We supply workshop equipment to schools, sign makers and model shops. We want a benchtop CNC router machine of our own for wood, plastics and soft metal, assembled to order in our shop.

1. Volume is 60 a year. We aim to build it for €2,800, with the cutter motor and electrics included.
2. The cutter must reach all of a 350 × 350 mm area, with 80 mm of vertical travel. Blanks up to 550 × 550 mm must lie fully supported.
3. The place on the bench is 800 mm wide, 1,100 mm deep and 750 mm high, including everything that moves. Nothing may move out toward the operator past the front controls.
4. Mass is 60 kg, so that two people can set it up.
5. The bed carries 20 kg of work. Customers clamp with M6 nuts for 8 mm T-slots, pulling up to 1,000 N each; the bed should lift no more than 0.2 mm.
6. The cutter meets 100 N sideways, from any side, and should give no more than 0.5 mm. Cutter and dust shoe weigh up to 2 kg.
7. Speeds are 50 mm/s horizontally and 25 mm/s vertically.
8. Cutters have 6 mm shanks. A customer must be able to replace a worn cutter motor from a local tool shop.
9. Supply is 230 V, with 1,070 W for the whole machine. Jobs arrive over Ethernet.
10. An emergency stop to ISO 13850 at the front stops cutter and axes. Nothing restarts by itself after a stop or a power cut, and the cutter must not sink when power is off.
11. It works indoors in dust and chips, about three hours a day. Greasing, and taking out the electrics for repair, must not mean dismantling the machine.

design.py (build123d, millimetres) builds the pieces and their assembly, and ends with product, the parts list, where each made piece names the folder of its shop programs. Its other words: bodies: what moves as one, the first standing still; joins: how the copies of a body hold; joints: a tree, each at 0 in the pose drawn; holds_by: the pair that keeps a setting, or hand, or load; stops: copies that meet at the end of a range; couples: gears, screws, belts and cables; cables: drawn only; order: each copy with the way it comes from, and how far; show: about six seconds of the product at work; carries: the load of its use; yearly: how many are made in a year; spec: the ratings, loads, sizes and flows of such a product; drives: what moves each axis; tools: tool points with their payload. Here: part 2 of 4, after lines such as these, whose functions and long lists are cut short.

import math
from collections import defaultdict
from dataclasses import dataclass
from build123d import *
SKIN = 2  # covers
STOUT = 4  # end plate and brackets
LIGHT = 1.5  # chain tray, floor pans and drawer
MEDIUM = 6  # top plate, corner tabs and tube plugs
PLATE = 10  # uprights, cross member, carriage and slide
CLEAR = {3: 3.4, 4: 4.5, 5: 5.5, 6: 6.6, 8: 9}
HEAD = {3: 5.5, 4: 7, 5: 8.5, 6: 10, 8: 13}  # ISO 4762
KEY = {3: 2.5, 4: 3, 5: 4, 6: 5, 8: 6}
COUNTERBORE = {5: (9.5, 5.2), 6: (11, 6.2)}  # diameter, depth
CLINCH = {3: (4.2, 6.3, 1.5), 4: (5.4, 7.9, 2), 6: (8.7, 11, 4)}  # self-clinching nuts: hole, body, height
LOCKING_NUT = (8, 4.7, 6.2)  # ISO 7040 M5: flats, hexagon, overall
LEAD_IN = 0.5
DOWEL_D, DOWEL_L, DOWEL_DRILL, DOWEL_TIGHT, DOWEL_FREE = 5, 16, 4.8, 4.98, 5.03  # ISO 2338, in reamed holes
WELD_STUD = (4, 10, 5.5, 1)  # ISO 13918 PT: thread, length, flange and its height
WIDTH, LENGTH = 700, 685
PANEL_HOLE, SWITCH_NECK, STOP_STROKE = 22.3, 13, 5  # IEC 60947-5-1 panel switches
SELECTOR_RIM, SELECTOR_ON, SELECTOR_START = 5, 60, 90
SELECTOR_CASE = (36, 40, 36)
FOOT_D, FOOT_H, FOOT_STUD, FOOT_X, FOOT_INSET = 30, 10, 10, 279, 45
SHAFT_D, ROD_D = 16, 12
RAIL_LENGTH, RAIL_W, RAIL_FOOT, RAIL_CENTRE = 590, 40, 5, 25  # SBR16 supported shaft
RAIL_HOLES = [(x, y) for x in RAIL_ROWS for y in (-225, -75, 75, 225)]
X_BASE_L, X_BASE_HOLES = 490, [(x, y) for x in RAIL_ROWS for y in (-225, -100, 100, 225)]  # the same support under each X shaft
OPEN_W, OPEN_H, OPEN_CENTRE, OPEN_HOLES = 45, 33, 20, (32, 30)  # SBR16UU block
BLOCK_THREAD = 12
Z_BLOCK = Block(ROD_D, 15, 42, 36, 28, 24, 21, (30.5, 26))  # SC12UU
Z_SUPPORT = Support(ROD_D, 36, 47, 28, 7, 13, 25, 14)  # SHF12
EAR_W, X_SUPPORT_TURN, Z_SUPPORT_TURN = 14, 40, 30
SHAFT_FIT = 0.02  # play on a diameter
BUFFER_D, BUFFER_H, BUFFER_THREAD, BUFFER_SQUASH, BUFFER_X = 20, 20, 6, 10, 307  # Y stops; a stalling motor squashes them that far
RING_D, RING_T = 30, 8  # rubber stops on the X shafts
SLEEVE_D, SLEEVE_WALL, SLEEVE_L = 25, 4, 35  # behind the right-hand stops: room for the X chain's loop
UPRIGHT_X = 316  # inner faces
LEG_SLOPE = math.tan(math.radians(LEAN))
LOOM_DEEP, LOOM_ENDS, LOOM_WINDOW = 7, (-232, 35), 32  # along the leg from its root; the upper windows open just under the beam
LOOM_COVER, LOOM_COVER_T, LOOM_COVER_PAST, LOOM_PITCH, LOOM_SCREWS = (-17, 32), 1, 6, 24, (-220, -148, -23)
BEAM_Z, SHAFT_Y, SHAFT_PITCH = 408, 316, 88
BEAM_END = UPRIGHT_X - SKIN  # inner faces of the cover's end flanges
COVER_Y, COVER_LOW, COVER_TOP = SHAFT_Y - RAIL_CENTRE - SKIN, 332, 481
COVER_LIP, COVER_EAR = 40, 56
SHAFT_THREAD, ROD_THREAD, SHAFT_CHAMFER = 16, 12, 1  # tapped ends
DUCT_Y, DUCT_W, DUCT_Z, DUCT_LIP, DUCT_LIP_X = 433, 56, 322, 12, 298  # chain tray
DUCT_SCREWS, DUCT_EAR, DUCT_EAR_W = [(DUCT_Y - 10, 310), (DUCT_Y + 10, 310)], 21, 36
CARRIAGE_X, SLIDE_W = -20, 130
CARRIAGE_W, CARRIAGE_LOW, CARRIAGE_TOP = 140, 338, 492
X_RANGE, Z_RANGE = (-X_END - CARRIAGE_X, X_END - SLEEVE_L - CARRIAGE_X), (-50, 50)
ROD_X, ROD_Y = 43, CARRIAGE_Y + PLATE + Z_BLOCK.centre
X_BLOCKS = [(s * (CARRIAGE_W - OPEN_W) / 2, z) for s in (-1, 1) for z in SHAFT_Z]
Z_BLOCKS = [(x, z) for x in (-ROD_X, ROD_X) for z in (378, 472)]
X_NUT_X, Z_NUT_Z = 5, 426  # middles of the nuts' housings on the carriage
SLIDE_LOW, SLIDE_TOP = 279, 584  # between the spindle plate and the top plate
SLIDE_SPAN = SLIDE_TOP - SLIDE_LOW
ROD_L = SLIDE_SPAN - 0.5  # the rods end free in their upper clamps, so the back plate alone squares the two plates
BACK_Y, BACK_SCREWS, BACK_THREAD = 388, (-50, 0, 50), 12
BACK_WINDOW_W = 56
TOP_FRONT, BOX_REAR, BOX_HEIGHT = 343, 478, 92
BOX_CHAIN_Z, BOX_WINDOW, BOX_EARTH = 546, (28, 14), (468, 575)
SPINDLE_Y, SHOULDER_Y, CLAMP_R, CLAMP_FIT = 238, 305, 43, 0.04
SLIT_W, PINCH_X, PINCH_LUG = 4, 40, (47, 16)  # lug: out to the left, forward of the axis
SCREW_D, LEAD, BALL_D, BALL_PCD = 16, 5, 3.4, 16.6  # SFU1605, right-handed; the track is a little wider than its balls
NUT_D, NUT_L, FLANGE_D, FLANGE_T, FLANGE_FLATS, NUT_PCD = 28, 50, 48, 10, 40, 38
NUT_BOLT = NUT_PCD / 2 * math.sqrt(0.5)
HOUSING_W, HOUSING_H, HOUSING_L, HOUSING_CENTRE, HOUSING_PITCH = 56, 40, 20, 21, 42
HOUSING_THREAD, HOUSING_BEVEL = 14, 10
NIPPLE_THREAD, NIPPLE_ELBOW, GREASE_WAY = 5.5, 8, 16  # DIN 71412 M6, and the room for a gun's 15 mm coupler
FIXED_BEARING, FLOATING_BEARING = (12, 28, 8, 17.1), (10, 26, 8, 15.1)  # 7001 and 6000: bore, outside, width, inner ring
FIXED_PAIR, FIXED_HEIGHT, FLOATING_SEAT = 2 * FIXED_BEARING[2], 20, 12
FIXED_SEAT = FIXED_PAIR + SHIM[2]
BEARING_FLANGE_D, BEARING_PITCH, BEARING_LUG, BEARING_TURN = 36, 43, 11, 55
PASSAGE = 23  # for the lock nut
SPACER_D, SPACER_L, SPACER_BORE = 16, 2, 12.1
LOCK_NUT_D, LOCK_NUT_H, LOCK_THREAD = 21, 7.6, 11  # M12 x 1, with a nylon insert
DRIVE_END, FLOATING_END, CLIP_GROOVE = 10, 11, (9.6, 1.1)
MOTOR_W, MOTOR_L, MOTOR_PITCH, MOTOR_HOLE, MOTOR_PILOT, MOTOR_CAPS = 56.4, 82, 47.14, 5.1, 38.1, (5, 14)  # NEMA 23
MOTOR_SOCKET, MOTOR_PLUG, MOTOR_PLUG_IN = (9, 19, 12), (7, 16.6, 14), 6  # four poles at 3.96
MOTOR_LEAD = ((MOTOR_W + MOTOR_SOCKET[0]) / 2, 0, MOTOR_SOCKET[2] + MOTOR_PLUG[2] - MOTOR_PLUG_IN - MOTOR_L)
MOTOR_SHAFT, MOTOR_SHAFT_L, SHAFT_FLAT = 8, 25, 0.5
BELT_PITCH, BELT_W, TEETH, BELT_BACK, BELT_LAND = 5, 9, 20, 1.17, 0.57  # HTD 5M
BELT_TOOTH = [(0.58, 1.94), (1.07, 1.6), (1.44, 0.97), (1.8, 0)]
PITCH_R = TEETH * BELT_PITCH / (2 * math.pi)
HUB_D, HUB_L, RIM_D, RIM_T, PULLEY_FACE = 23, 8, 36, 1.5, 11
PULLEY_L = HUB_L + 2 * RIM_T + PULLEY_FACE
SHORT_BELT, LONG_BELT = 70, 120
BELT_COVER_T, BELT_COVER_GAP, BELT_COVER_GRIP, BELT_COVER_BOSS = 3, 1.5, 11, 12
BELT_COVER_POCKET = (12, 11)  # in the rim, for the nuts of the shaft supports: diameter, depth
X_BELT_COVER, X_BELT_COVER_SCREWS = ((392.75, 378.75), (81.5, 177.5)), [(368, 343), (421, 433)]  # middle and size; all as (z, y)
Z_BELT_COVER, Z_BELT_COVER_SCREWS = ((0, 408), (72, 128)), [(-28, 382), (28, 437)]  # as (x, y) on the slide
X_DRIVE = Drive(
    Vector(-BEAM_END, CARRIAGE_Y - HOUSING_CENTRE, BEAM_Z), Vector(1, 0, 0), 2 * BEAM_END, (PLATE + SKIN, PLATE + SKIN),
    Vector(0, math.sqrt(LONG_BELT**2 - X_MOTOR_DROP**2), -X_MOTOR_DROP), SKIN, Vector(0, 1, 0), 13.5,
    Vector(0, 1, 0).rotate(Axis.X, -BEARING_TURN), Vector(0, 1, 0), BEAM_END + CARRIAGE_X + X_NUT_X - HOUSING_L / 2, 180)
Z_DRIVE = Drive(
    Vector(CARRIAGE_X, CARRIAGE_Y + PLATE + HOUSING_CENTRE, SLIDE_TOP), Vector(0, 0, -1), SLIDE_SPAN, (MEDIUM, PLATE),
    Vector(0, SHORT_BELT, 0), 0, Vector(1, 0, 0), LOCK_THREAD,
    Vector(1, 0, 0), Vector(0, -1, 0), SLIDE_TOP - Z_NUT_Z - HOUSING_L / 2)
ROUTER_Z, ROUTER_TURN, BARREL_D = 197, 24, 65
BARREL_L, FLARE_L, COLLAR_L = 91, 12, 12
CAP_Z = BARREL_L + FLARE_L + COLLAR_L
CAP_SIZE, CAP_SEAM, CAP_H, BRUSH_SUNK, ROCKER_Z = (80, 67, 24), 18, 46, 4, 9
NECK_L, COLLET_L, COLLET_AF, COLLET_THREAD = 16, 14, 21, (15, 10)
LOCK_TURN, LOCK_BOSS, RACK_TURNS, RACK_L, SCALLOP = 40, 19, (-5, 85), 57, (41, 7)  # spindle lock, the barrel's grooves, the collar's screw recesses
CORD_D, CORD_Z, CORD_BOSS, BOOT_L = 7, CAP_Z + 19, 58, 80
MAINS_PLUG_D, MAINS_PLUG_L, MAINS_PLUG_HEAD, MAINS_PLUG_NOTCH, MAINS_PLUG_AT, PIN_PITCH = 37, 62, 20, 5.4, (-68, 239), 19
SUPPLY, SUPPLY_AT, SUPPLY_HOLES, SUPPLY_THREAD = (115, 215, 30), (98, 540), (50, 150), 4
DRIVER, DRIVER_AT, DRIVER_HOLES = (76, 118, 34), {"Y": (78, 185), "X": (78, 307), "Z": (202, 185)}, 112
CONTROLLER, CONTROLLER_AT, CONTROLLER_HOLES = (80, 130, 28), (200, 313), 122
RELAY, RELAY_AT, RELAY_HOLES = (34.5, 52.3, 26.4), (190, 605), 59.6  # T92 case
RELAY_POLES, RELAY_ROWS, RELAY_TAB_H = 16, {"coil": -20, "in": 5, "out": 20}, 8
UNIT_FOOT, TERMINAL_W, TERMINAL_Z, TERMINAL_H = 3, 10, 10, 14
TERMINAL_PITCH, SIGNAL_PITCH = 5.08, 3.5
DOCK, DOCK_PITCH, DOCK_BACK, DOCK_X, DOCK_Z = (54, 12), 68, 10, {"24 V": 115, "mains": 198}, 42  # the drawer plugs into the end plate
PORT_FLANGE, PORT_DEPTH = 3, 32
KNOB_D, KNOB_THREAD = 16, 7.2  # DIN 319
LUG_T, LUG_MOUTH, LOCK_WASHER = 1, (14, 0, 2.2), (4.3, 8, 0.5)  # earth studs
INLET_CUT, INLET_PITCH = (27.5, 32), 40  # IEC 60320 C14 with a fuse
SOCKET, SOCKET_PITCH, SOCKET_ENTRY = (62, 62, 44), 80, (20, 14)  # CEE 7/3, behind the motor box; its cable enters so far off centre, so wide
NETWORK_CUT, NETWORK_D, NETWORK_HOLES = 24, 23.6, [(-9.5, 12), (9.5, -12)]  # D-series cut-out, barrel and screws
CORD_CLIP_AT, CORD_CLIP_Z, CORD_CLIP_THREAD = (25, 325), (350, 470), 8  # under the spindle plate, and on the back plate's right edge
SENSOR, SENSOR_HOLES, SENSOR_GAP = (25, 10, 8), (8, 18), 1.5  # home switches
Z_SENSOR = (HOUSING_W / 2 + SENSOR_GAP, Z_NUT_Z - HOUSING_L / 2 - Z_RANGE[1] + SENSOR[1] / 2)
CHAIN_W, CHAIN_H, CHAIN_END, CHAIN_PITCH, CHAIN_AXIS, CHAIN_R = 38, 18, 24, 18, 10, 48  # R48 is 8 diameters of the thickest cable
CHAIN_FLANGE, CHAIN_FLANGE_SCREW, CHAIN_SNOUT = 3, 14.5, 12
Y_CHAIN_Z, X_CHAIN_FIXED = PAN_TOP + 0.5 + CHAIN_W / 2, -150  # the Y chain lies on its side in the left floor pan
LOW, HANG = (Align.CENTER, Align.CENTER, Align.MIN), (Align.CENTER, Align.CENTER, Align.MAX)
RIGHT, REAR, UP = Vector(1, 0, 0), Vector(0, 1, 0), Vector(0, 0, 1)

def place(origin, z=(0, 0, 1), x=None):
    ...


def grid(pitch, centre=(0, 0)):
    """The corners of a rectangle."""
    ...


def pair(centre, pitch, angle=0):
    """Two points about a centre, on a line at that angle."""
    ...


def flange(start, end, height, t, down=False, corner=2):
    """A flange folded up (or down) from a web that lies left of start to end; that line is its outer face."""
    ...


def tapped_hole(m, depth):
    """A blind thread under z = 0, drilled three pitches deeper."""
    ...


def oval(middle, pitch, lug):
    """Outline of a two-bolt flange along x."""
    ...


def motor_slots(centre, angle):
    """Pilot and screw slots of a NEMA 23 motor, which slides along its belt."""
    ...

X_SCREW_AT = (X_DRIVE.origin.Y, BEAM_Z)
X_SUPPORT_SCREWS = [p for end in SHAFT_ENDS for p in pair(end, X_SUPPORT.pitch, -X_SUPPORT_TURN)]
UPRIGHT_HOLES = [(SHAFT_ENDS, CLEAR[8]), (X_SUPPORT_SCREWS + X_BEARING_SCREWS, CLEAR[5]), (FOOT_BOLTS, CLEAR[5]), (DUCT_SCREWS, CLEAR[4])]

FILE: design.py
def make_beam_cover():
    """A pan, open to the rear; the shaft supports clamp its ends to the uprights. 

    The X shafts' bases are bolted to studs inside it, and make one beam with it: 100 N along Y at the collet twists that by about 0.2 there."""
    bend, inset = 2 * SKIN, 2 * SKIN + 1
    with BuildPart() as cover:
        with BuildSketch():
            with Locations((0, (COVER_LOW + COVER_TOP) / 2)):
                Rectangle(2 * (UPRIGHT_X - bend), COVER_TOP - COVER_LOW - 2 * inset)
                Rectangle(2 * (UPRIGHT_X - inset), COVER_TOP - COVER_LOW - 2 * bend)
        extrude(amount=SKIN)
        add(flange((inset - UPRIGHT_X, COVER_LOW), (UPRIGHT_X - inset, COVER_LOW), COVER_LIP, SKIN))
        add(flange((UPRIGHT_X - inset, COVER_TOP), (inset - UPRIGHT_X, COVER_TOP), COVER_LIP, SKIN))
        add(flange((UPRIGHT_X, COVER_LOW + inset), (UPRIGHT_X, COVER_TOP - inset), COVER_EAR, SKIN))
        add(flange((-UPRIGHT_X, COVER_TOP - inset), (-UPRIGHT_X, COVER_LOW + inset), COVER_EAR, SKIN))
        with BuildSketch(Plane.YZ):
            for points, d in UPRIGHT_HOLES[:2]:
                with Locations(*[(z, y - COVER_Y) for y, z in points]):
                    Circle(d / 2)
            with Locations((BEAM_Z, X_SCREW_AT[0] - COVER_Y + COVER_EAR / 2)):  # the screw goes in from the rear
                SlotCenterToCenter(COVER_EAR, PASSAGE, rotation=90)
        extrude(amount=WIDTH, both=True, mode=Mode.SUBTRACT)
    return cover.part


X_CHAIN_SCREWS = pair((X_CHAIN_FIXED, DUCT_Y), CHAIN_PITCH, 90)


def make_chain_tray():
    """A trough between the uprights, behind the slide."""
    bend = 2 * LIGHT
    front, rear, ear = DUCT_Y - DUCT_W / 2, DUCT_Y + DUCT_W / 2, (DUCT_SCREWS[0][0] + DUCT_SCREWS[1][0]) / 2
    with BuildPart() as tray:
        with BuildSketch():
            with Locations((0, DUCT_Y)):
                Rectangle(2 * DUCT_LIP_X, DUCT_W - 2 * bend)
            with Locations((0, ear)):
                Rectangle(2 * (UPRIGHT_X - bend), DUCT_EAR_W)
            with Locations(*X_CHAIN_SCREWS):
                Circle(CLINCH[4][0] / 2, mode=Mode.SUBTRACT)
        extrude(amount=LIGHT)
        add(flange((-DUCT_LIP_X, front), (DUCT_LIP_X, front), DUCT_LIP, LIGHT))
        add(flange((DUCT_LIP_X, rear), (-DUCT_LIP_X, rear), DUCT_LIP, LIGHT))
        for s in (-1, 1):
            add(flange((s * UPRIGHT_X, ear - s * DUCT_EAR_W / 2), (s * UPRIGHT_X, ear + s * DUCT_EAR_W / 2), DUCT_EAR, LIGHT, down=True))
        with Locations(*[place((0, y, z - DUCT_Z), RIGHT) for y, z in DUCT_SCREWS]):
            Hole(CLINCH[4][0] / 2, WIDTH)
    return tray.part


def make_loom_cover():
    """Closes the cable grooves once the cables lie in them; y runs up the leg."""
    (front, rear), low, high = LOOM_COVER, LOOM_ENDS[0] - LOOM_COVER_PAST, LOOM_ENDS[1] + LOOM_COVER_PAST
    with BuildPart() as cover:
        with BuildSketch() as outline:
            Polygon(*[(back, along + back * LEG_SLOPE) for back, along in ((front, low), (rear, low), (rear, high), (front, high))], align=None)
            fillet(outline.vertices(), 3)
            with Locations(*[p for along in LOOM_SCREWS for p in pair((0, along), LOOM_PITCH)]):
                Circle(CLEAR[4] / 2, mode=Mode.SUBTRACT)
        extrude(amount=LOOM_COVER_T)
    return cover.part


def guide_shaft(d, length, m, depth):
    hole = tapped_hole(m, depth)
    with BuildPart() as shaft:
        Cylinder(d / 2, length, align=LOW)
        chamfer(shaft.edges().filter_by(GeomType.CIRCLE), SHAFT_CHAMFER)
        with Locations(place((0, 0, length)), place((0, 0, 0), -UP)):
            add(hole, mode=Mode.SUBTRACT)
    return shaft.part


def make_x_shaft():
    return guide_shaft(SHAFT_D, 2 * BEAM_END, 8, SHAFT_THREAD)


def make_buffer_ring():
    """Rubber end stop on an X shaft"""
    with BuildPart() as ring:
        with BuildSketch():
            Circle(RING_D / 2)
            Circle(SHAFT_D / 2 - 0.2, mode=Mode.SUBTRACT)
        extrude(amount=RING_T)
    return ring.part


def make_stop_sleeve():
    """Stands between a right-hand shaft support and its buffer ring"""
    with BuildPart() as sleeve:
        Cylinder(SLEEVE_D / 2, SLEEVE_L, align=LOW)
        Hole(SLEEVE_D / 2 - SLEEVE_WALL)
    return sleeve.part


# ================================================================ pieces that the three drives share
BEARING_BOLTS = pair((0, 0), BEARING_PITCH)


def make_fixed_flange():
    """Clamps a shim and the outer rings of a 7001 pair against the plate; the seat is H7. It is tightened with the nut run up to it, which centres it."""
    with BuildPart() as housing:
        extrude(oval(BEARING_FLANGE_D, BEARING_PITCH, BEARING_LUG), amount=FIXED_HEIGHT, dir=UP)
        Hole(PASSAGE / 2)
        Cylinder(FIXED_BEARING[1] / 2, FIXED_SEAT, align=LOW, mode=Mode.SUBTRACT)
        Cone(FIXED_BEARING[1] / 2 + LEAD_IN, FIXED_BEARING[1] / 2, LEAD_IN, align=LOW, mode=Mode.SUBTRACT)
        with Locations(*BEARING_BOLTS):
            Hole(5 / 2)
    return housing.part


def make_floating_flange():
    """A 6000 bearing's outer ring slides in its H7 bore as the screw warms."""
    with BuildPart() as housing:
        extrude(oval(BEARING_FLANGE_D, BEARING_PITCH, BEARING_LUG), amount=FLOATING_SEAT, dir=UP)
        Hole(FLOATING_BEARING[1] / 2)
        with Locations((0, 0, FLOATING_SEAT)):
            Cone(FLOATING_BEARING[1] / 2, FLOATING_BEARING[1] / 2 + LEAD_IN, LEAD_IN, align=HANG, mode=Mode.SUBTRACT)
        with Locations(*BEARING_BOLTS):
            Hole(5 / 2)
    return housing.part


def make_bearing_spacer():
    """Lets the lock nut bear on the inner ring alone"""
    with BuildPart() as spacer:
        Cylinder(SPACER_D / 2, SPACER_L, align=LOW)
        Hole(SPACER_BORE / 2)
    return spacer.part


def belt_cover(drive, centre, size, points, nuts):
    """Stands on z = 0 over a belt and its pulleys; its screws are sunk in two bosses."""
    room = drive.pulley + PULLEY_L - drive.walls[0] + BELT_COVER_GAP
    with BuildPart() as cover:
        with BuildSketch():
            with Locations(centre):
                RectangleRounded(*size, 5)
        extrude(amount=room + BELT_COVER_T)
        with BuildSketch():
            with Locations(centre):
                RectangleRounded(size[0] - 2 * BELT_COVER_T, size[1] - 2 * BELT_COVER_T, 5 - BELT_COVER_T)
        extrude(amount=room, mode=Mode.SUBTRACT)
        with Locations(*points):
            Cylinder(BELT_COVER_BOSS / 2, room + 1, align=LOW)
            Hole(CLEAR[4] / 2)
        with Locations(*[(*p, BELT_COVER_GRIP) for p in points]):
            Cylinder(HEAD[4] / 2 + 0.5, 2 * room, align=LOW, mode=Mode.SUBTRACT)
        with Locations(*nuts):
            Cylinder(BELT_COVER_POCKET[0] / 2, BELT_COVER_POCKET[1], align=LOW, mode=Mode.SUBTRACT)
    return cover.part


def make_x_belt_cover():
    """Printed; x runs up and y to the rear"""
    return belt_cover(X_DRIVE, *X_BELT_COVER, X_BELT_COVER_SCREWS, [(z, y) for y, z in X_SUPPORT_SCREWS])


def make_z_belt_cover():
    """Printed"""
    return belt_cover(Z_DRIVE, *Z_BELT_COVER, Z_BELT_COVER_SCREWS, Z_SUPPORT_SCREWS)


NUT_BOLTS = grid((2 * NUT_BOLT, 2 * NUT_BOLT))
HOUSING_BOLTS = [(x, HOUSING_CENTRE, HOUSING_L / 2) for x in (-HOUSING_PITCH / 2, HOUSING_PITCH / 2)]
HOUSING_STOPS = [(x, y - HOUSING_H, z) for x, y, z in HOUSING_BOLTS]  # on Z, two screw heads here are the stops
NUT_SEAT = NUT_D + 0.02


def housing_corners(bevel=0):
    x, low = HOUSING_W / 2, HOUSING_CENTRE - HOUSING_H
    half = [*([(x - bevel, low)] if bevel else []), (x, low + bevel), (x, HOUSING_CENTRE)]
    return [*half, *[(-x, y) for x, y in half[::-1]]]


def nut_housing(bevel, stops):
    """The ball nut's flange seats on z = 0, and the +y face on the driven plate"""
    bolt = tapped_hole(6, HOUSING_THREAD)
    with BuildPart() as housing:
        with BuildSketch():
            Polygon(*housing_corners(bevel), align=None)
        extrude(amount=HOUSING_L)
        Hole(NUT_SEAT / 2)
        Cone(NUT_SEAT / 2 + LEAD_IN, NUT_SEAT / 2, LEAD_IN, align=LOW, mode=Mode.SUBTRACT)
        with Locations(*NUT_BOLTS):
            Hole(5 / 2)
        with Locations(*[place(p, REAR) for p in HOUSING_BOLTS], *[place(p, -REAR) for p in stops]):
            add(bolt, mode=Mode.SUBTRACT)
    return housing.part


def make_nut_housing():
    return nut_housing(0, HOUSING_STOPS)


def make_x_nut_housing():
    """Its bevels pass the nuts on the X shafts' bases"""
    return nut_housing(HOUSING_BEVEL, [])


# ================================================================ carriage and slide
X_BLOCK_SCREWS = [p for block in X_BLOCKS for p in grid(OPEN_HOLES[::-1], block)]
Z_BLOCK_SCREWS = [p for block in Z_BLOCKS for p in grid(Z_BLOCK.holes, block)]
X_HOUSING_SCREWS, Z_HOUSING_SCREWS = pair((X_NUT_X, BEAM_Z), HOUSING_PITCH, 90), pair((0, Z_NUT_Z), HOUSING_PITCH)


def make_carriage_plate():
    """X blocks on its front (z = PLATE), Z blocks on its rear; all heads are sunk. The X nut is greased along the slot"""
    with BuildPart() as plate:
        with BuildSketch():
            with Locations((0, (CARRIAGE_LOW + CARRIAGE_TOP) / 2)):
                RectangleRounded(CARRIAGE_W, CARRIAGE_TOP - CARRIAGE_LOW, 3)
            SlotCenterPoint((-CARRIAGE_W / 2, BEAM_Z), (X_NUT_X - (HOUSING_L + FLANGE_T) / 2, BEAM_Z), GREASE_WAY, mode=Mode.SUBTRACT)
        extrude(amount=PLATE)
        with Locations(*Z_BLOCK_SCREWS):
            Hole(4 / 2)
        for points, m in ((X_BLOCK_SCREWS, 5), (X_HOUSING_SCREWS, 6)):
            with Locations(*[place((*p, 0), -UP) for p in points]):
                CounterBoreHole(CLEAR[m] / 2, COUNTERBORE[m][0] / 2, COUNTERBORE[m][1])
        with Locations(*[(*p, PLATE) for p in Z_HOUSING_SCREWS]):
            CounterBoreHole(CLEAR[6] / 2, COUNTERBORE[6][0] / 2, COUNTERBORE[6][1])
    return plate.part


Z_SENSOR_SCREWS = [(Z_SENSOR[0] + x, Z_SENSOR[1]) for x in SENSOR_HOLES]
BACK_EDGE_HOLES = [((x, z, PLATE / 2), way) for x in BACK_SCREWS for z, way in ((SLIDE_LOW, -REAR), (SLIDE_TOP, REAR))]
BACK_CLIP_HOLES = [(SLIDE_W / 2, z, PLATE / 2) for z in CORD_CLIP_Z]


def back_outline(span=SLIDE_SPAN):
    nipple = Z_NUT_Z + (HOUSING_L + FLANGE_T) / 2
    with BuildSketch() as outline:
        with Locations((0, (SLIDE_LOW + SLIDE_TOP) / 2)):
            Rectangle(SLIDE_W, span)
        with Locations((0, Z_NUT_Z - sum(Z_RANGE) / 2)):
            RectangleRounded(BACK_WINDOW_W, Z_RANGE[1] - Z_RANGE[0] + HEAD[6], 5, mode=Mode.SUBTRACT)
        SlotCenterPoint((0, nipple), (0, nipple - Z_RANGE[0]), GREASE_WAY, mode=Mode.SUBTRACT)
    return outline.sketch


def make_back_plate():
    """The slide's spine, whose milled ends square the router; its window ends the Z stroke, and the nut is greased through it."""
    hole, clip = tapped_hole(5, BACK_THREAD), tapped_hole(4, CORD_CLIP_THREAD)
    with BuildPart() as plate:
        extrude(back_outline(), amount=PLATE, dir=UP)
        with Locations(*Z_SENSOR_SCREWS):
            Hole(3 / 2)
        with Locations(*[place(*h) for h in BACK_EDGE_HOLES]):
            add(hole, mode=Mode.SUBTRACT)
        with Locations(*[place(p, RIGHT) for p in BACK_CLIP_HOLES]):
            add(clip, mode=Mode.SUBTRACT)
    return plate.part


Z_SCREW_AT = (0, Z_DRIVE.origin.Y)
Z_MOTOR_AT = (0, Z_SCREW_AT[1] + SHORT_BELT)
ROD_ENDS = pair((0, ROD_Y), 2 * ROD_X)
Z_SUPPORT_SCREWS = [p for end in ROD_ENDS for p in pair(end, Z_SUPPORT.pitch, math.copysign(Z_SUPPORT_TURN, end[0]))]
BACK_PLATE_SCREWS = [(x, BACK_Y + PLATE / 2) for x in BACK_SCREWS]
SLIDE_HOLES = ROD_ENDS + Z_SUPPORT_SCREWS + pair(Z_SCREW_AT, BEARING_PITCH) + BACK_PLATE_SCREWS


def make_top_plate():
    slots = motor_slots(Z_MOTOR_AT, 90)
    with BuildPart() as plate:
        with BuildSketch():
            with Locations((0, (TOP_FRONT + BOX_REAR) / 2)):
                RectangleRounded(SLIDE_W, BOX_REAR - TOP_FRONT, 2 * SKIN)
            add(slots, mode=Mode.SUBTRACT)
            for points, d in ((SLIDE_HOLES, CLEAR[5]), ([Z_SCREW_AT], PASSAGE), (Z_BELT_COVER_SCREWS, 4)):
                with Locations(*points):
                    Circle(d / 2, mode=Mode.SUBTRACT)
        extrude(amount=MEDIUM)
    return plate.part


CLAMP_BORE = BARREL_D + CLAMP_FIT
PINCH_AT, PINCH_THREAD = (-PINCH_X, SPINDLE_Y - PINCH_LUG[1], PLATE / 2), 12


def spindle_plate_outline():
    centre, shoulder = Vector(0, SPINDLE_Y), Vector(SLIDE_W / 2, SHOULDER_Y)
    reach = shoulder - centre
    tangent = centre + reach.normalized().rotate(Axis.Z, -math.degrees(math.acos(CLAMP_R / reach.length))) * CLAMP_R
    lug_x, lug_y = -PINCH_LUG[0], SPINDLE_Y - PINCH_LUG[1]
    root = (-math.sqrt((CLAMP_R - 1) ** 2 - PINCH_LUG[1] ** 2), lug_y)
    with BuildSketch() as outline:
        with Locations(centre):
            Circle(CLAMP_R)
        Polygon(root, tuple(tangent)[:2], tuple(shoulder)[:2], (SLIDE_W / 2, BACK_Y + PLATE), (-SLIDE_W / 2, BACK_Y + PLATE),
                (-SLIDE_W / 2, SHOULDER_Y), (lug_x, SPINDLE_Y + PINCH_LUG[1]), (lug_x, lug_y), align=None)
        with Locations((COUNTERBORE[5][0] / 2 - PINCH_X, lug_y)):  # room for the pinch screw's head
            Rectangle(CLAMP_R, CLAMP_R, align=Align.MAX, mode=Mode.SUBTRACT)
    return outline.sketch


def make_spindle_plate():
    """Reaches forward under the beam and pinches the router's 65 mm barrel."""
    hole = tapped_hole(5, PINCH_LUG[1] + SLIT_W / 2 + PINCH_THREAD)
    with BuildPart() as plate:
        extrude(spindle_plate_outline(), amount=PLATE, dir=UP)
        with Locations((0, SPINDLE_Y, PLATE)):
            Hole(CLAMP_BORE / 2)
            Cone(CLAMP_BORE / 2, CLAMP_BORE / 2 + LEAD_IN, LEAD_IN, align=HANG, mode=Mode.SUBTRACT)
            Box(SLIDE_W, SLIT_W, PLATE, align=(Align.MAX, Align.CENTER, Align.MAX), mode=Mode.SUBTRACT)
        with Locations(*SLIDE_HOLES):
            Hole(CLEAR[5] / 2)
        with Locations(CORD_CLIP_AT):
            Hole(4 / 2)
        with Locations(place(PINCH_AT, -REAR)):
            add(hole, mode=Mode.SUBTRACT)
            Hole(CLEAR[5] / 2, PINCH_LUG[1])
    return plate.part


BOX_CHAIN_SCREWS = pair((DUCT_Y, BOX_CHAIN_Z + CHAIN_FLANGE_SCREW), CHAIN_PITCH)
SOCKET_SCREWS = pair((0, BOX_CHAIN_Z), SOCKET_PITCH)


def make_motor_box():
    """A channel round the Z motor, MIG welded under the top plate; the chain enters by its right wall, and the router's socket sits on its back."""
    bend, depth = 2 * SKIN, BOX_REAR - BACK_Y - PLATE
    with BuildPart() as box:
        with BuildSketch():
            with Locations((0, SLIDE_TOP)):
                Rectangle(SLIDE_W - 2 * bend, BOX_HEIGHT, align=(Align.CENTER, Align.MAX))
            for points, d in ((SOCKET_SCREWS, CLINCH[4][0]), ([(SOCKET_ENTRY[0], BOX_CHAIN_Z)], SOCKET_ENTRY[1] + 1)):
                with Locations(*points):
                    Circle(d / 2, mode=Mode.SUBTRACT)
        extrude(amount=SKIN)
        add(flange((SLIDE_W / 2, SLIDE_TOP - BOX_HEIGHT), (SLIDE_W / 2, SLIDE_TOP), depth, SKIN, corner=0))
        add(flange((-SLIDE_W / 2, SLIDE_TOP), (-SLIDE_W / 2, SLIDE_TOP - BOX_HEIGHT), depth, SKIN, corner=0))
        with BuildSketch(Plane.YZ.offset(SLIDE_W / 2)):
            with Locations((BOX_CHAIN_Z, BOX_REAR - DUCT_Y)):
                RectangleRounded(*BOX_WINDOW[::-1], 4)
            with Locations(*[(z, BOX_REAR - y) for y, z in BOX_CHAIN_SCREWS]):
                Circle(CLINCH[4][0] / 2)
            with Locations((BOX_EARTH[1], BOX_REAR - BOX_EARTH[0])):
                Circle(CLEAR[4] / 2)
        extrude(amount=-SKIN, mode=Mode.SUBTRACT)
    return box.part


def make_z_rod():
    return guide_shaft(ROD_D, ROD_L, 5, ROD_THREAD)


# ================================================================ bought: fasteners
def make_cap_screw(m, length):
    with BuildPart() as screw:
        Cylinder(HEAD[m] / 2, m, align=LOW)
        Cylinder(m / 2, length, align=HANG)
        rims = screw.edges().filter_by(GeomType.CIRCLE).sort_by(Axis.Z)
        chamfer([rims[0], rims[-1]], 0.1 * m)
        with BuildSketch(Plane.XY.offset(m)):
            RegularPolygon(KEY[m] / 2, 6, major_radius=False)
        extrude(amount=-0.55 * m, mode=Mode.SUBTRACT)
    return screw.part


def make_button_screw(m, length):
    with BuildPart() as screw:
        with BuildSketch(Plane.XZ):
            with BuildLine():
                Polyline((0.4 * m, 0.55 * m), (0, 0.55 * m), (0, -length), (0.4 * m, -length), (m / 2, 0.1 * m - length), (m / 2, 0), (0.95 * m, 0), (0.95 * m, 0.08 * m))
                RadiusArc((0.4 * m, 0.55 * m), (0.95 * m, 0.08 * m), 1.05 * m)
            make_face()
        revolve(axis=Axis.Z)
        with BuildSketch(Plane.XY.offset(0.55 * m)):
            RegularPolygon(0.31 * m, 6, major_radius=False)
        extrude(amount=-0.33 * m, mode=Mode.SUBTRACT)
    return screw.part


def make_set_screw(m, length):
    with BuildPart() as screw:
        Cylinder(m / 2, length, align=HANG)
        chamfer(screw.edges().sort_by(Axis.Z)[0], 0.12 * m)
        with BuildSketch():
            RegularPolygon(m / 4, 6, major_radius=False)
        extrude(amount=-0.55 * m, mode=Mode.SUBTRACT)
    return screw.part


def make_nut(m, flats, height):
    with BuildPart() as nut:
        with BuildSketch():
            RegularPolygon(flats / 2, 6, major_radius=False)
            Circle(m / 2, mode=Mode.SUBTRACT)
        extrude(amount=height)
    return nut.part


def make_locking_nut():
    flats, hexagon, height = LOCKING_NUT
    with BuildPart() as nut:
        add(make_nut(5, flats, hexagon))
        with Locations((0, 0, hexagon)):
            Cone(flats / 2 - 0.25, flats / 2 - 0.8, height - hexagon, align=LOW)
        Hole(5 / 2)
    return nut.part


def make_shaft_nut():
    """Slotted for a hook spanner."""
    with BuildPart() as nut:
        Cylinder(LOCK_NUT_D / 2, LOCK_NUT_H, align=LOW)
        chamfer(nut.edges().filter_by(GeomType.CIRCLE), 1)
        with PolarLocations(LOCK_NUT_D / 2, 4):
            Box(3, 3, LOCK_NUT_H, align=LOW, mode=Mode.SUBTRACT)
        Hole(FIXED_BEARING[0] / 2)
    return nut.part


def make_ring(bore, outside, height):
    """Washers, shims, standoffs and straps."""
    with BuildPart() as ring:
        Cylinder(outside / 2, height, align=LOW)
        Hole(bore / 2)
    return ring.part


def make_inner_ring(bore, outside, width, race):
    return make_ring(bore, race, width)


def make_outer_ring(bore, outside, width, race):
    """With the balls and seals."""
    return make_ring(race + 0.6, outside, width)


def make_clinch_nut(m):
    hole, body, height = CLINCH[m]
    with BuildPart() as nut:
        Cylinder(body / 2, height, align=LOW)
        Cylinder(hole / 2, 0.9, align=HANG)
        Hole(m / 2)
    return nut.part


def make_slot_nut():
    with BuildPart() as nut:
        with BuildSketch(Plane.YZ):
            half = [(2.9, -0.9), (2.9, 0), (4.15, 0), (4.15, 3), (3.2, 4)]
            Polygon(*half, *[(-y, z) for y, z in half[::-1]], align=None)
        extrude(amount=15 / 2, both=True)
        Hole(5 / 2)
    return nut.part


def make_dowel():
    with BuildPart() as dowel:
        Cylinder(DOWEL_D / 2, DOWEL_L, align=LOW)
        chamfer(dowel.edges().filter_by(GeomType.CIRCLE), LEAD_IN)
    return dowel.part


def make_weld_stud():
    m, length, collar, height = WELD_STUD
    with BuildPart() as stud:
        Cylinder(m / 2, length, align=LOW)
        chamfer(stud.edges().sort_by(Axis.Z)[-1], 0.1 * m)
        Cylinder(collar / 2, height, align=LOW)
    return stud.part


def make_grease_nipple(elbow):
    """DIN 71412: form A, or with an elbow form C, whose head points to +x."""
    flats, body, foot = (9, 12.5, Plane((4.5, 0, NIPPLE_ELBOW), -UP, -REAR)) if elbow else (7, 3, Plane((0, 0, 3), RIGHT, -REAR))
    with BuildPart() as nipple:
        Cylinder(6 / 2, NIPPLE_THREAD, align=HANG)
        with BuildSketch():
            RegularPolygon(flats / 2, 6, major_radius=False, rotation=30)
        extrude(amount=body)
        with BuildSketch(foot):
            Polygon((0, 0), (3, 0), (2.45, 1.4), (2.45, 2.8), (3.25, 3.8), (3.25, 4.9), (1.6, 7.5), (0, 7.5), align=None)
        revolve(axis=Axis(foot.origin, foot.y_dir))
    return nipple.part


def make_p_clip(bundle, width, t, hole, reach):
    """The screw stands on the origin; the cable runs along y, at -x."""
    with BuildPart() as clip:
        with BuildSketch(Plane.XZ):
            with Locations((-reach, 0)):
                Rectangle(reach + width / 2, 2 * t, align=Align.MIN)
            with Locations((-reach, bundle / 2 + t)):
                Circle(bundle / 2 + t)
                Circle(bundle / 2, mode=Mode.SUBTRACT)
        extrude(amount=width / 2, both=True)
        Hole(hole / 2)
    return clip.part


def make_knob():
    with BuildPart() as knob:
        with Locations((0, 0, KNOB_D / 2 - 1)):
            Sphere(KNOB_D / 2)
        split(bisect_by=Plane.XY)
        Cylinder(4 / 2, KNOB_THREAD + 1, align=LOW, mode=Mode.SUBTRACT)
    return knob.part


def make_circlip():
    inner = CLIP_GROOVE[0] / 2
    with BuildPart() as clip:
        with BuildSketch():
            with Locations((0, 0.36)):
                Circle(inner + 1.44)
            with Locations(*pair((0, -5.8), 5.4)):
                Circle(1.7)
                Circle(0.75, mode=Mode.SUBTRACT)
            Circle(inner, mode=Mode.SUBTRACT)
            Rectangle(2.4, 10, align=(Align.CENTER, Align.MAX), mode=Mode.SUBTRACT)
        extrude(amount=1)
    return clip.part


def make_foot():
    with BuildPart() as foot:
        Cone(0.42 * FOOT_D, FOOT_D / 2, FOOT_H, align=HANG)
        Cylinder(6 / 2, FOOT_STUD, align=LOW)
    return foot.part


def make_buffer():
    """The rubber and its two tapped steel plates are one solid"""
    with BuildPart() as buffer:
        Cylinder(BUFFER_D / 2, BUFFER_H, align=LOW)
        with Locations((0, 0, 0), (0, 0, BUFFER_H)):
            Cylinder(6 / 2, 2 * BUFFER_THREAD, mode=Mode.SUBTRACT)
    return buffer.part


def make_grommet(hole, bore):
    with BuildPart() as grommet:
        with Locations((0, 0, 1), (0, 0, -STOUT - 1)):
            Cylinder(hole / 2 + 1.2, 2)
        fillet(grommet.edges().filter_by(GeomType.CIRCLE), 0.8)
        Cylinder(hole / 2, STOUT, align=HANG)
        Hole(bore / 2)
    return grommet.part


def make_ring_terminal():
    with BuildPart() as lug:
        with BuildSketch():
            with Locations((3.5, 0)):
                SlotOverall(15, 8)
            Circle(4.3 / 2, mode=Mode.SUBTRACT)
        extrude(amount=LUG_T)
        with Locations(place(LUG_MOUTH, RIGHT)):
            Cylinder(4.2 / 2, 7, align=HANG)
    return lug.part


# ================================================================ bought: guides
def rail_section(shaft):
    """SBR16: an aluminium base, and the shaft added to it or taken away."""
    half = [(RAIL_W / 2, 0), (RAIL_W / 2, RAIL_FOOT), (9.25, RAIL_FOOT), (9.25, 11.7), (4, 17.8), (4, RAIL_CENTRE - 4)]
    with BuildSketch() as section:
        Polygon(*half, *[(-x, z) for x, z in half[::-1]], align=None)
        with Locations((0, RAIL_CENTRE)):
            Circle(SHAFT_D / 2, mode=shaft)
    return section.sketch


def make_rail():
    """A chromed shaft on a full-length base, as one solid"""
    with BuildPart() as rail:
        extrude(Plane.XZ * rail_section(Mode.ADD), amount=RAIL_LENGTH / 2, both=True)
        with Locations(*RAIL_HOLES):
            Hole(CLEAR[5] / 2)
    return rail.part


def make_x_shaft_base():
    """Comes screwed to its shaft; its holes are sunk underneath for the studs' flanges"""
    with BuildPart() as base:
        extrude(Plane.XZ * rail_section(Mode.SUBTRACT), amount=X_BASE_L / 2, both=True)
        with Locations(*[place((*p, 0), -UP) for p in X_BASE_HOLES]):
            CounterBoreHole(CLEAR[5] / 2, WELD_STUD[2] / 2 + 0.75, WELD_STUD[3] + 0.5)
    return base.part


def make_open_block():
    """SBR16UU, its seat on z = 0."""
    with BuildPart() as block:
        with BuildSketch(Plane.XZ):
            Rectangle(OPEN_W, OPEN_H, align=(Align.CENTER, Align.MIN))
            with Locations((0, OPEN_CENTRE)):
                Circle((SHAFT_D + 2 * SHAFT_FIT) / 2, mode=Mode.SUBTRACT)
            Polygon((0, OPEN_CENTRE), (11, OPEN_H), (-11, OPEN_H), align=None, mode=Mode.SUBTRACT)
        extrude(amount=OPEN_W / 2, both=True)
        with Locations(*grid(OPEN_HOLES)):
            Cylinder(5 / 2, BLOCK_THREAD, align=LOW, mode=Mode.SUBTRACT)
    return block.part


def make_closed_block(b):
    """Its seat on z = 0, its rod along y."""
    half = [(b.width / 2, 0), (b.width / 2, b.wing), (0.45 * b.bush, b.wing), (0.35 * b.bush, b.height)]
    with BuildPart() as block:
        with BuildSketch(Plane.XZ):
            Polygon(*half, *[(-x, z) for x, z in half[::-1]], align=None)
            with Locations((0, b.centre)):
                Circle(b.shaft / 2 + SHAFT_FIT, mode=Mode.SUBTRACT)
        extrude(amount=b.length / 2, both=True)
        with Locations(*[place((0, s * b.length / 2, b.centre), REAR) for s in (-1, 1)]):  # the bush ends short of each face
            Hole(b.bush / 2 - 1.5, 1)
        with Locations(*grid(b.holes)):
            Hole(4.3 / 2)
            Cylinder(5 / 2, BLOCK_THREAD, align=LOW, mode=Mode.SUBTRACT)
    return block.part


def pinch_place(s):
    """Where a shaft support's pinch screw bears, in the support's coordinates."""
    return place((EAR_W / 2, s.ear - 4.5, (s.flange + s.height) / 2 + 0.2), RIGHT)


def make_shaft_support(s):
    with BuildPart() as support:
        extrude(oval(s.width, s.pitch, s.length - s.pitch), amount=s.flange, dir=UP)
        with BuildSketch():
            Circle(s.boss / 2)
            RectangleRounded(EAR_W, s.ear, 1.5, align=(Align.CENTER, Align.MIN))
        extrude(amount=s.height)
        Hole((s.shaft + SHAFT_FIT) / 2)
        Box(1.5, 2 * s.ear, s.height, align=(Align.CENTER, Align.MIN, Align.MIN), mode=Mode.SUBTRACT)
        with Locations(*pair((0, 0), s.pitch)):
            Hole(CLEAR[5] / 2)
        with Locations(pinch_place(s)):
            Cylinder(4 / 2, 2 * EAR_W, align=HANG, mode=Mode.SUBTRACT)
            Cylinder(CLEAR[4] / 2, EAR_W / 2, align=HANG, mode=Mode.SUBTRACT)
            Cylinder(HEAD[4] / 2 + 0.2, s.length, align=LOW, mode=Mode.SUBTRACT)
    return support.part


# ================================================================ bought: drives
def ball_track():
    """One turn."""
    with BuildPart() as turn:
        with BuildLine() as path:
            Helix(LEAD, LEAD, BALL_PCD / 2)
        with BuildSketch(Plane.XZ):
            with Locations((BALL_PCD / 2, 0)):
                Circle(BALL_D / 2)
        sweep(path=path.line, is_frenet=True)
    return turn.part

def make_ball_screw(drive, in_sight=True):
    """Along z from the fixed bearing's plate; the ends come machined."""
    shoulder, tip, track = drive.span - FLOATING_SEAT, -drive.pulley - PULLEY_L + 2, ball_track()
    with BuildPart() as screw:
        with Locations((0, 0, FIXED_PAIR)):
            Cylinder(SCREW_D / 2, shoulder - FIXED_PAIR, rotation=(0, 0, 45), align=LOW)
            chamfer(screw.edges().filter_by(GeomType.CIRCLE), 0.8)
            Cylinder(FIXED_BEARING[0] / 2, FIXED_PAIR + LOCK_THREAD, align=HANG)
            Cylinder(DRIVE_END / 2, FIXED_PAIR - tip, align=HANG)
        with Locations((0, 0, shoulder)):
            Cylinder(FLOATING_BEARING[0] / 2, FLOATING_END, align=LOW)
        ends = screw.edges().filter_by(GeomType.CIRCLE).sort_by(Axis.Z)
        chamfer([ends[0], ends[-1]], LEAD_IN)
        with BuildSketch(Plane.XY.offset(shoulder + FLOATING_BEARING[2])):  # circlip groove
            Circle(SCREW_D / 2)
            Circle(CLIP_GROOVE[0] / 2, mode=Mode.SUBTRACT)
        extrude(amount=CLIP_GROOVE[1], mode=Mode.SUBTRACT)
        with Locations((DRIVE_END / 2 - SHAFT_FLAT, 0, -drive.pulley - 1)):  # flat for the pulley's set screw
            Box(DRIVE_END, DRIVE_END, PULLEY_L, align=(Align.MIN, Align.CENTER, Align.MAX), mode=Mode.SUBTRACT)
        if in_sight:
            with Locations(*[(0, 0, z) for z in range(FIXED_PAIR + LEAD, int(shoulder) - 8, LEAD)]):
                add(track, mode=Mode.SUBTRACT)
    return screw.part


def make_ball_nut():
    with BuildPart() as nut:
        Cylinder(FLANGE_D / 2, FLANGE_T, align=HANG)
        Box(FLANGE_D, FLANGE_FLATS, FLANGE_T, align=HANG, mode=Mode.INTERSECT)
        with Locations(*NUT_BOLTS, *pair((0, 0), NUT_PCD)):
            Hole(CLEAR[5] / 2)
        Cylinder(NUT_D / 2, NUT_L - FLANGE_T, align=LOW)
        chamfer(nut.edges().filter_by(GeomType.CIRCLE).sort_by(Axis.Z)[-1], 0.8)
        Hole(SCREW_D / 2 + 0.05)
        with Locations((0, 0, -FLANGE_T), (0, 0, NUT_L - FLANGE_T)):  # wipers
            Cylinder(SCREW_D / 2 + 3, 2, mode=Mode.SUBTRACT)
        with Locations(place((0, -FLANGE_FLATS / 2, -FLANGE_T / 2), REAR)):  # for the grease nipple
            Hole(6 / 2, NIPPLE_THREAD + 2)
    return nut.part


def motor_section():
    """Behind the flange the corners leave room for screws."""
    with BuildSketch() as section:
        Rectangle(MOTOR_W, MOTOR_W)
        with Locations(*grid((MOTOR_W, MOTOR_W))):
            RectangleRounded(19, 19, 4.8, mode=Mode.SUBTRACT)
    return section.sketch


def make_motor_case():
    """The flange's face on z = 0; the socket lies at +x and opens toward the flange."""
    plug = make_motor_plug()
    with BuildPart() as case:
        with BuildSketch():
            RectangleRounded(MOTOR_W, MOTOR_W, 4)
            with Locations(*grid((MOTOR_PITCH, MOTOR_PITCH))):
                Circle(MOTOR_HOLE / 2, mode=Mode.SUBTRACT)
        extrude(amount=-MOTOR_CAPS[0])
        extrude(Plane.XY.offset(-MOTOR_CAPS[0]) * motor_section(), amount=MOTOR_L - MOTOR_CAPS[0], dir=-UP)
        Cylinder(MOTOR_PILOT / 2, 1.6, align=LOW)
        with Locations((0, 0, -MOTOR_CAPS[0])):
            Cylinder(MOTOR_SHAFT / 2 + 0.05, 2 * MOTOR_CAPS[0], align=LOW, mode=Mode.SUBTRACT)
        with Locations((MOTOR_LEAD[0], 0, -MOTOR_L)):
            Box(*MOTOR_SOCKET, align=LOW)
        with Locations(MOTOR_LEAD):
            add(plug, mode=Mode.SUBTRACT)
    return case.part


def make_motor_plug():
    """Two bevels key it"""
    with BuildPart() as plug:
        Box(*MOTOR_PLUG, align=HANG)
        chamfer(plug.edges().filter_by(Axis.Z).group_by(Axis.X)[-1], 1.5)
    return plug.part


def make_motor_shaft():
    with BuildPart() as shaft:
        with Locations((0, 0, MOTOR_SHAFT_L)):
            Cylinder(MOTOR_SHAFT / 2, MOTOR_SHAFT_L + MOTOR_CAPS[0] - 0.1, align=HANG)
        chamfer(shaft.edges().filter_by(GeomType.CIRCLE).sort_by(Axis.Z)[-1], LEAD_IN)
        with Locations((MOTOR_SHAFT / 2 - SHAFT_FLAT, 0, 5)):
            Box(MOTOR_SHAFT, MOTOR_SHAFT, MOTOR_SHAFT_L, align=(Align.MIN, Align.CENTER, Align.MIN), mode=Mode.SUBTRACT)
    return shaft.part


def set_screw_places(bore):
    """One bears on the shaft's flat, the other a quarter turn on."""
    return [place((bore / 2 - SHAFT_FLAT + 6, 0, HUB_L / 2), RIGHT), place((0, bore / 2 + 6, HUB_L / 2), REAR)]


def make_pulley(bore):
    tips = PITCH_R - BELT_LAND
    with BuildPart() as pulley:
        with BuildSketch(Plane.XY.offset(HUB_L + RIM_T)):
            Circle(tips)
            with PolarLocations(tips, TEETH):
                SlotOverall(2 * 2.16, 3.25, mode=Mode.SUBTRACT)
        extrude(amount=PULLEY_FACE)
        with Locations((0, 0, HUB_L), (0, 0, PULLEY_L - RIM_T)):
            Cylinder(RIM_D / 2, RIM_T, align=LOW)
        Cylinder(HUB_D / 2, HUB_L, align=LOW)
        Hole(bore / 2)
        with Locations(place((0, 0, HUB_L / 2), RIGHT), place((0, 0, HUB_L / 2), REAR)):
            Cylinder(4 / 2, HUB_D, align=LOW, mode=Mode.SUBTRACT)
    return pulley.part


def make_belt(centres):
    """Round two equal pulleys, at the origin and along x."""
    half_turn = math.pi * PITCH_R

    def point(s, h):
        side, s = divmod(s % (2 * (centres + half_turn)), centres + half_turn)
        turn = max(s - centres, 0) / PITCH_R
        x, y = min(s, centres) + (PITCH_R + h) * math.sin(turn), (PITCH_R + h) * math.cos(turn)
        return (centres - x, -y) if side else (x, y)

    tooth = [(-u, h) for u, h in BELT_TOOTH[::-1]] + BELT_TOOTH
    teeth = round(2 * centres / BELT_PITCH) + TEETH
    with BuildPart() as belt:
        with BuildSketch():
            with Locations((centres / 2, 0)):
                SlotCenterToCenter(centres, 2 * (PITCH_R + BELT_BACK))
            Polygon(*[point(k * BELT_PITCH + u, -BELT_LAND - h) for k in range(teeth) for u, h in tooth][::-1], align=None, mode=Mode.SUBTRACT)
        extrude(amount=BELT_W / 2, both=True)
    return belt.part


# ================================================================ bought: trim router; its cord leaves at -x
SPINDLE_LOCK = Rot(0, 0, LOCK_TURN) * place((0, -LOCK_BOSS, -NECK_L / 2), -REAR)


def make_router_barrel():
    with BuildPart() as barrel:
        Cylinder(BARREL_D / 2, BARREL_L, align=LOW)
        fillet(barrel.edges().sort_by(Axis.Z)[0], 2.5)
        with BuildSketch(Plane.XY.offset(BARREL_L)):
            Circle(BARREL_D / 2)
        with BuildSketch(Plane.XY.offset(BARREL_L + FLARE_L)):
            RectangleRounded(*CAP_SIZE)
        loft()
        extrude(barrel.faces().sort_by(Axis.Z)[-1], amount=COLLAR_L, dir=UP)
        with BuildSketch(Plane.XZ):  # nose with the lower bearing
            Polygon((0, 0), (0, -NECK_L), (12, -NECK_L), (14, -9), (19, -4), (19, 0), align=None)
        revolve(axis=Axis.Z)
        with Locations(SPINDLE_LOCK):
            Cylinder(7, LOCK_BOSS, align=HANG)
        with Locations((0, 0, -NECK_L)):
            Cylinder(6.05, 10, align=LOW, mode=Mode.SUBTRACT)
        with PolarLocations(25.5, 8, start_angle=22.5):  # air outlets
            Box(7, 12, 6, mode=Mode.SUBTRACT)
        with Locations(*[Rot(0, 0, turn) * Pos(0, -BARREL_D / 2, 0) for turn in RACK_TURNS]):  # grooves of the depth rack
            Box(5, 3, RACK_L, align=LOW, mode=Mode.SUBTRACT)
        with Locations((0, 0, BARREL_L + 1)):  # recesses for the collar's screws
            with PolarLocations(SCALLOP[0], 4, start_angle=45):
                Cylinder(SCALLOP[1], FLARE_L + 2, align=LOW, mode=Mode.SUBTRACT)
        with Locations(*[place((0, s * (CAP_SIZE[1] / 2 - BRUSH_SUNK), CAP_Z), REAR * s) for s in (-1, 1)]):
            Cylinder(9, 8, align=LOW, mode=Mode.SUBTRACT)
    return barrel.part


def make_router_cap():
    length, width, corner = CAP_SIZE
    with BuildPart() as cap:
        with BuildSketch():
            RectangleRounded(*CAP_SIZE)
        extrude(amount=CAP_SEAM + 10)
        with BuildSketch(Plane.XY.offset(CAP_SEAM + 10)):
            RectangleRounded(*CAP_SIZE)
        with BuildSketch(Plane.XY.offset(CAP_H)):
            with Locations((4, 0)):
                RectangleRounded(length - 12, width - 7, corner - 4)
        loft(ruled=True)
        fillet(cap.edges().group_by(Axis.Z)[-1], 4)
        with BuildSketch(Plane.XY.offset(CAP_SEAM)):  # seam of the lid
            Rectangle(2 * length, 2 * width)
            RectangleRounded(length - 1.2, width - 1.2, corner - 0.6, mode=Mode.SUBTRACT)
        extrude(amount=0.8, mode=Mode.SUBTRACT)
        for x, z, half_width, half_height in ((-CORD_BOSS, CORD_Z - CAP_Z, 10, 10.5), (-43, 20, 14, 16), (-22, 23, 24, 22.5)):  # shoulder down to the cord
            with BuildSketch(Plane.YZ.offset(x)):
                with Locations((0, z)):
                    RectangleRounded(2 * half_width, 2 * half_height, 0.7 * half_width)
        loft()
        with Locations(*[(x, s * width / 2, CAP_H) for x in range(-18, 19, 5) for s in (-1, 1)]):  # air inlets
            Box(2.2, 26, 22, rotation=(0, 15, 0), mode=Mode.SUBTRACT)
        with Locations(*[place((0, s * (width / 2 - BRUSH_SUNK), 0), REAR * s) for s in (-1, 1)]):  # pockets of the brush caps
            Cylinder(9, 8, align=LOW, mode=Mode.SUBTRACT)
        with Locations((length / 2, 0, ROCKER_Z)):  # pocket of the switch
            Box(8, 16, 10, mode=Mode.SUBTRACT)
    return cap.part


def make_router_brush_cap():
    with BuildPart() as cap:
        Cylinder(9, BRUSH_SUNK, align=LOW)
        with Locations((0, 0, BRUSH_SUNK)):
            Box(12, 1.6, 3, rotation=(0, 0, 50), mode=Mode.SUBTRACT)
    return cap.part


def make_router_lock_button():
    with BuildPart() as button:
        Cylinder(5, 3, align=LOW)
        fillet(button.edges().sort_by(Axis.Z)[-1], 1)
    return button.part


def make_router_switch():
    with BuildPart() as switch:
        Box(8, 16, 10)
        fillet(switch.edges().group_by(Axis.X)[-1], 2)
    return switch.part


def make_router_boot():
    with BuildPart() as boot:
        Cone(7.5, CORD_D / 2 + 1, BOOT_L, align=LOW)
        Cone(9.5, 8.5, 4, align=LOW)  # collar
    return boot.part


def make_router_spindle():
    """The armature's end, with its 6 mm collet."""
    d, length = COLLET_THREAD
    with BuildPart() as spindle:
        Cylinder(6, 9.9, align=LOW)
        with Locations((0, 0, -0.5)):
            Cylinder(d / 2, length, align=HANG)
        Cylinder(5, COLLET_L, align=HANG)
        with Locations((0, 0, -COLLET_L)):
            Cylinder(3, 20, align=LOW, mode=Mode.SUBTRACT)
    return spindle.part


def make_collet_nut():
    d, length = COLLET_THREAD
    with BuildPart() as nut:
        with BuildSketch(Plane.XY.offset(-1.5)):
            RegularPolygon(COLLET_AF / 2, 6, major_radius=False)
            Circle(COLLET_AF / 2 + 1, mode=Mode.INTERSECT)
        extrude(amount=3.5 - COLLET_L)
        with Locations((0, 0, -COLLET_L)):
            Cone(COLLET_AF / 2 - 2, COLLET_AF / 2 - 0.2, 2, align=LOW)
        Hole(5)
        Cylinder(d / 2, length + 1.5, align=HANG, mode=Mode.SUBTRACT)
    return nut.part


def make_plug():
    """CEE 7/17; the pins point to -z."""
    with BuildPart() as plug:
        with BuildSketch():
            Circle(MAINS_PLUG_D / 2)
            with Locations(*pair((0, 0), MAINS_PLUG_D)):
                Rectangle(5, MAINS_PLUG_NOTCH, mode=Mode.SUBTRACT)
        extrude(amount=MAINS_PLUG_HEAD)
        with BuildSketch(Plane.XY.offset(MAINS_PLUG_HEAD)):
            Circle(MAINS_PLUG_D / 2)
        with BuildSketch(Plane.XY.offset(38)):
            Circle(9)
        loft()
        Cylinder(CORD_D / 2 + 1, MAINS_PLUG_L, align=LOW)
        for k in range(5):  # bend relief
            with Locations((0, 0, 41 + 4.5 * k)):
                Cylinder(8 - 0.5 * k, 2.7)
    return plug.part


def make_plug_pin():
    with BuildPart() as pin:
        Cylinder(4.8 / 2, 19, align=HANG)
        fillet(pin.edges().sort_by(Axis.Z)[0], 1.7)
    return pin.part


# ================================================================ bought: electrics
def make_stop_body():
    with BuildPart() as body:
        Cylinder(15, 12, align=LOW)
        fillet(body.edges().sort_by(Axis.Z)[-1], 1)
        with PolarLocations(15.3, 18):
            Cylinder(1.2, 12, align=LOW, mode=Mode.SUBTRACT)
        Cylinder(11, SWITCH_NECK, align=HANG)
        with Locations((0, 0, 6)):
            Cylinder(9.15, 12, align=LOW, mode=Mode.SUBTRACT)
    return body.part


def make_stop_head():
    with BuildPart() as head:
        with BuildSketch(Plane.XZ):
            with BuildLine():
                Polyline((0, 33), (0, 11), (9, 11), (9, 17), (16, 17), (18.5, 20), (18.5, 27))
                ThreePointArc((18.5, 27), (16.5, 30), (13, 31.5))
                ThreePointArc((13, 31.5), (6.6, 32.6), (0, 33))
            make_face()
        revolve(axis=Axis.Z)
        with BuildSketch(Plane.XY.offset(31.5)):  # arrows that show the way to release it
            for start in (0, 120, 240):
                SlotArc(CenterArc((0, 0), 9, start, 75), 1.6)
        extrude(amount=3, mode=Mode.SUBTRACT)
    return head.part


def make_selector_body():
    with BuildPart() as body:
        Cylinder(14.5, SELECTOR_RIM, align=LOW)
        Cylinder(11, SWITCH_NECK, align=HANG)
    return body.part


def make_selector_bezel():
    with BuildPart() as bezel:
        Cylinder(14, 6, align=LOW)
        fillet(bezel.edges().sort_by(Axis.Z)[-1], 2)
        Hole(11.15)
    return bezel.part


def make_selector_handle():
    with BuildPart() as handle:
        Cylinder(11, 9, align=LOW)
        with BuildSketch(Plane.XY.offset(9)):
            with Locations((0, -6.5)):
                RectangleRounded(8, 35, 3)
        extrude(amount=12, taper=3)
        fillet(handle.edges().group_by(Axis.Z)[-1], 1)
    return handle.part


def make_switch_nut():
    with BuildPart() as nut:
        Cylinder(14.3, 6, align=HANG)
        with PolarLocations(14.6, 12):
            Cylinder(1.2, 6, align=HANG, mode=Mode.SUBTRACT)
        Hole(11)
    return nut.part


def make_contact_blocks():
    """Two poles that clip on behind a 22 mm switch."""
    with BuildPart() as blocks:
        Box(29.5, 29.5, 6, align=HANG)
        with Locations(*pair((0, 0), 10)):
            Box(9.7, 38, 32, align=HANG)
        with Locations(*[(x, y, -32) for x, y in grid((10, 28))]):  # terminal screws
            Hole(3.2, 2)
    return blocks.part


def make_selector_contacts():
    """Two mains poles and the start contact, with their terminals under a closed cover"""
    with BuildPart() as case:
        Box(*SELECTOR_CASE, align=HANG)
        fillet(case.edges().filter_by(Axis.Z), 5)
    return case.part


def make_supply():
    """The terminals lie at -y."""
    w, length, h = SUPPLY
    with BuildPart() as supply:
        Box(w, length, 14, align=LOW)
        with Locations((0, 9, 0)):
            Box(w, length - 18, h, align=LOW)
        with Locations((0, 9 - length / 2, 14)):
            with GridLocations(9.5, 0, 10, 1):
                Box(1.5, 16, 12, align=LOW)
            with GridLocations(9.5, 0, 9, 1):
                Cylinder(3.3, 4, align=LOW)
        with BuildSketch(Plane.XY.offset(h)):
            with Locations((0, 60)):  # fan
                for r in (30, 23, 16):
                    Circle(r)
                    Circle(r - 4, mode=Mode.SUBTRACT)
                Rectangle(62, 3, mode=Mode.SUBTRACT)
            with Locations((0, -50)):
                with GridLocations(9, 0, 10, 1):
                    Rectangle(4, 40)
        extrude(amount=-1.5, mode=Mode.SUBTRACT)
        with Locations(*grid(SUPPLY_HOLES)):
            Cylinder(4 / 2, SUPPLY_THREAD, align=LOW, mode=Mode.SUBTRACT)
    return supply.part


def cased_unit(size, pitch, side, ways):
    """A case on a foot with two screw holes, and a plug-in terminal strip along one side."""
    w, length, h = size
    with BuildPart() as unit:
        Box(w, length, UNIT_FOOT, align=LOW)
        Box(w, pitch - 10, h, align=LOW)
        with Locations(*pair((0, 0), pitch, 90)):
            Hole(CLEAR[4] / 2)
        with Locations((side * (w + TERMINAL_W) / 2, 0, TERMINAL_Z)):
            Box(TERMINAL_W, TERMINAL_PITCH * ways, TERMINAL_H)
            with Locations((0, 0, TERMINAL_H / 2)):
                with GridLocations(0, TERMINAL_PITCH, 1, ways):
                    Hole(1.8, 2)
    return unit.part


def make_driver():
    with BuildPart() as driver:
        add(cased_unit(DRIVER, DRIVER_HOLES, 1, 12))
        with Locations((-15, 0, DRIVER[2])):  # cooling fins
            with GridLocations(7, 0, 6, 1):
                Box(4, DRIVER[1], 24, mode=Mode.SUBTRACT)
    return driver.part


def make_controller():
    with BuildPart() as controller:
        add(cased_unit(CONTROLLER, CONTROLLER_HOLES, -1, 20))
        with Locations((-22, CONTROLLER_HOLES / 2 - 5, TERMINAL_Z)):  # RJ45 socket
            Box(12, 8, 10, mode=Mode.SUBTRACT)
    return controller.part


def make_spindle_relay():
    """The coil's tabs lie at -y and those of its two poles at +y."""
    with BuildPart() as relay:
        Box(*RELAY, align=LOW)
        with BuildSketch():
            RectangleRounded(18, RELAY_HOLES + 9, 4)
            with Locations(*pair((0, 0), RELAY_HOLES, 90)):
                Circle(3.8 / 2, mode=Mode.SUBTRACT)
        extrude(amount=UNIT_FOOT)
        with Locations(*[(*p, RELAY[2]) for y in RELAY_ROWS.values() for p in pair((0, y), RELAY_POLES)]):
            Box(6.3, 0.8, RELAY_TAB_H, align=LOW)
    return relay.part


def make_inlet():
    with BuildPart() as inlet:
        with BuildSketch():
            RectangleRounded(31, 36, 2)
            SlotOverall(INLET_PITCH + 10, 12)
            with Locations(*pair((0, 0), INLET_PITCH)):
                Circle(CLEAR[3] / 2, mode=Mode.SUBTRACT)
        extrude(amount=PORT_FLANGE)
        with BuildSketch():
            RectangleRounded(INLET_CUT[0] - 0.4, INLET_CUT[1] - 0.4, 2.3)
        extrude(amount=-24)
        with BuildSketch(Plane.XY.offset(3)):
            Polygon((-12.3, -3.3), (12.3, -3.3), (12.3, 8.3), (7.3, 13.3), (-7.3, 13.3), (-12.3, 8.3), align=None)
        extrude(amount=-16.5, mode=Mode.SUBTRACT)
        with Locations((-7, 3, -14), (7, 3, -14), (0, 7, -14)):
            Box(2, 4, 15.5, align=LOW)
            Box(0.8, 4.8, 18, align=HANG)
        with Locations((0, -10, 3)):  # fuse drawer
            Box(24, 8, 2, mode=Mode.SUBTRACT)
    return inlet.part


def make_socket():
    """A closed surface socket on two ears; its cable enters through a spigot in its back"""
    (w, h, depth), (off, spigot) = SOCKET, SOCKET_ENTRY
    with BuildPart() as socket:
        with BuildSketch():
            SlotOverall(SOCKET_PITCH + 14, 14)
            with Locations(*pair((0, 0), SOCKET_PITCH)):
                Circle(CLEAR[4] / 2, mode=Mode.SUBTRACT)
        extrude(amount=PORT_FLANGE)
        with BuildSketch():
            RectangleRounded(w, h, 8)
        extrude(amount=depth)
        with Locations((-off, 0)):
            Cylinder(spigot / 2, 4, align=HANG)
            Hole(spigot / 2 - 1.5, 12)
        with Locations((0, 0, depth)):
            Hole(19.3, 17.5)
            with Locations(*pair((0, 0), PIN_PITCH)):
                Hole(2.6, 17.5 + 20)
    return socket.part


def make_network_coupler():
    """Its tapped flange lies behind the panel, whose inner face is z = 0."""
    with BuildPart() as coupler:
        with BuildSketch():
            RectangleRounded(26, 31, 3)
            with Locations(*NETWORK_HOLES):
                Circle(3 / 2, mode=Mode.SUBTRACT)
        extrude(amount=-STOUT)
        with Locations((0, 0, PORT_FLANGE)):
            Cylinder(NETWORK_D / 2, PORT_DEPTH, align=HANG)
            Box(12, 10, 28, mode=Mode.SUBTRACT)
    return coupler.part


def dock_half(hole):
    """A drawer connector's flange, its seat on z = 0."""
    with BuildPart() as half:
        with BuildSketch():
            RectangleRounded(DOCK_PITCH + 9, DOCK[1] + 10, 3)
            with Locations(*pair((0, 0), DOCK_PITCH)):
                Circle(hole / 2, mode=Mode.SUBTRACT)
        extrude(amount=PORT_FLANGE)
    return half.part


def dock_nose(play=0):
    """Two bevels key it."""
    with BuildSketch() as nose:
        Rectangle(DOCK[0] + play, DOCK[1] + play)
        chamfer(nose.vertices().group_by(Axis.Y)[-1], 3)
    return nose.sketch
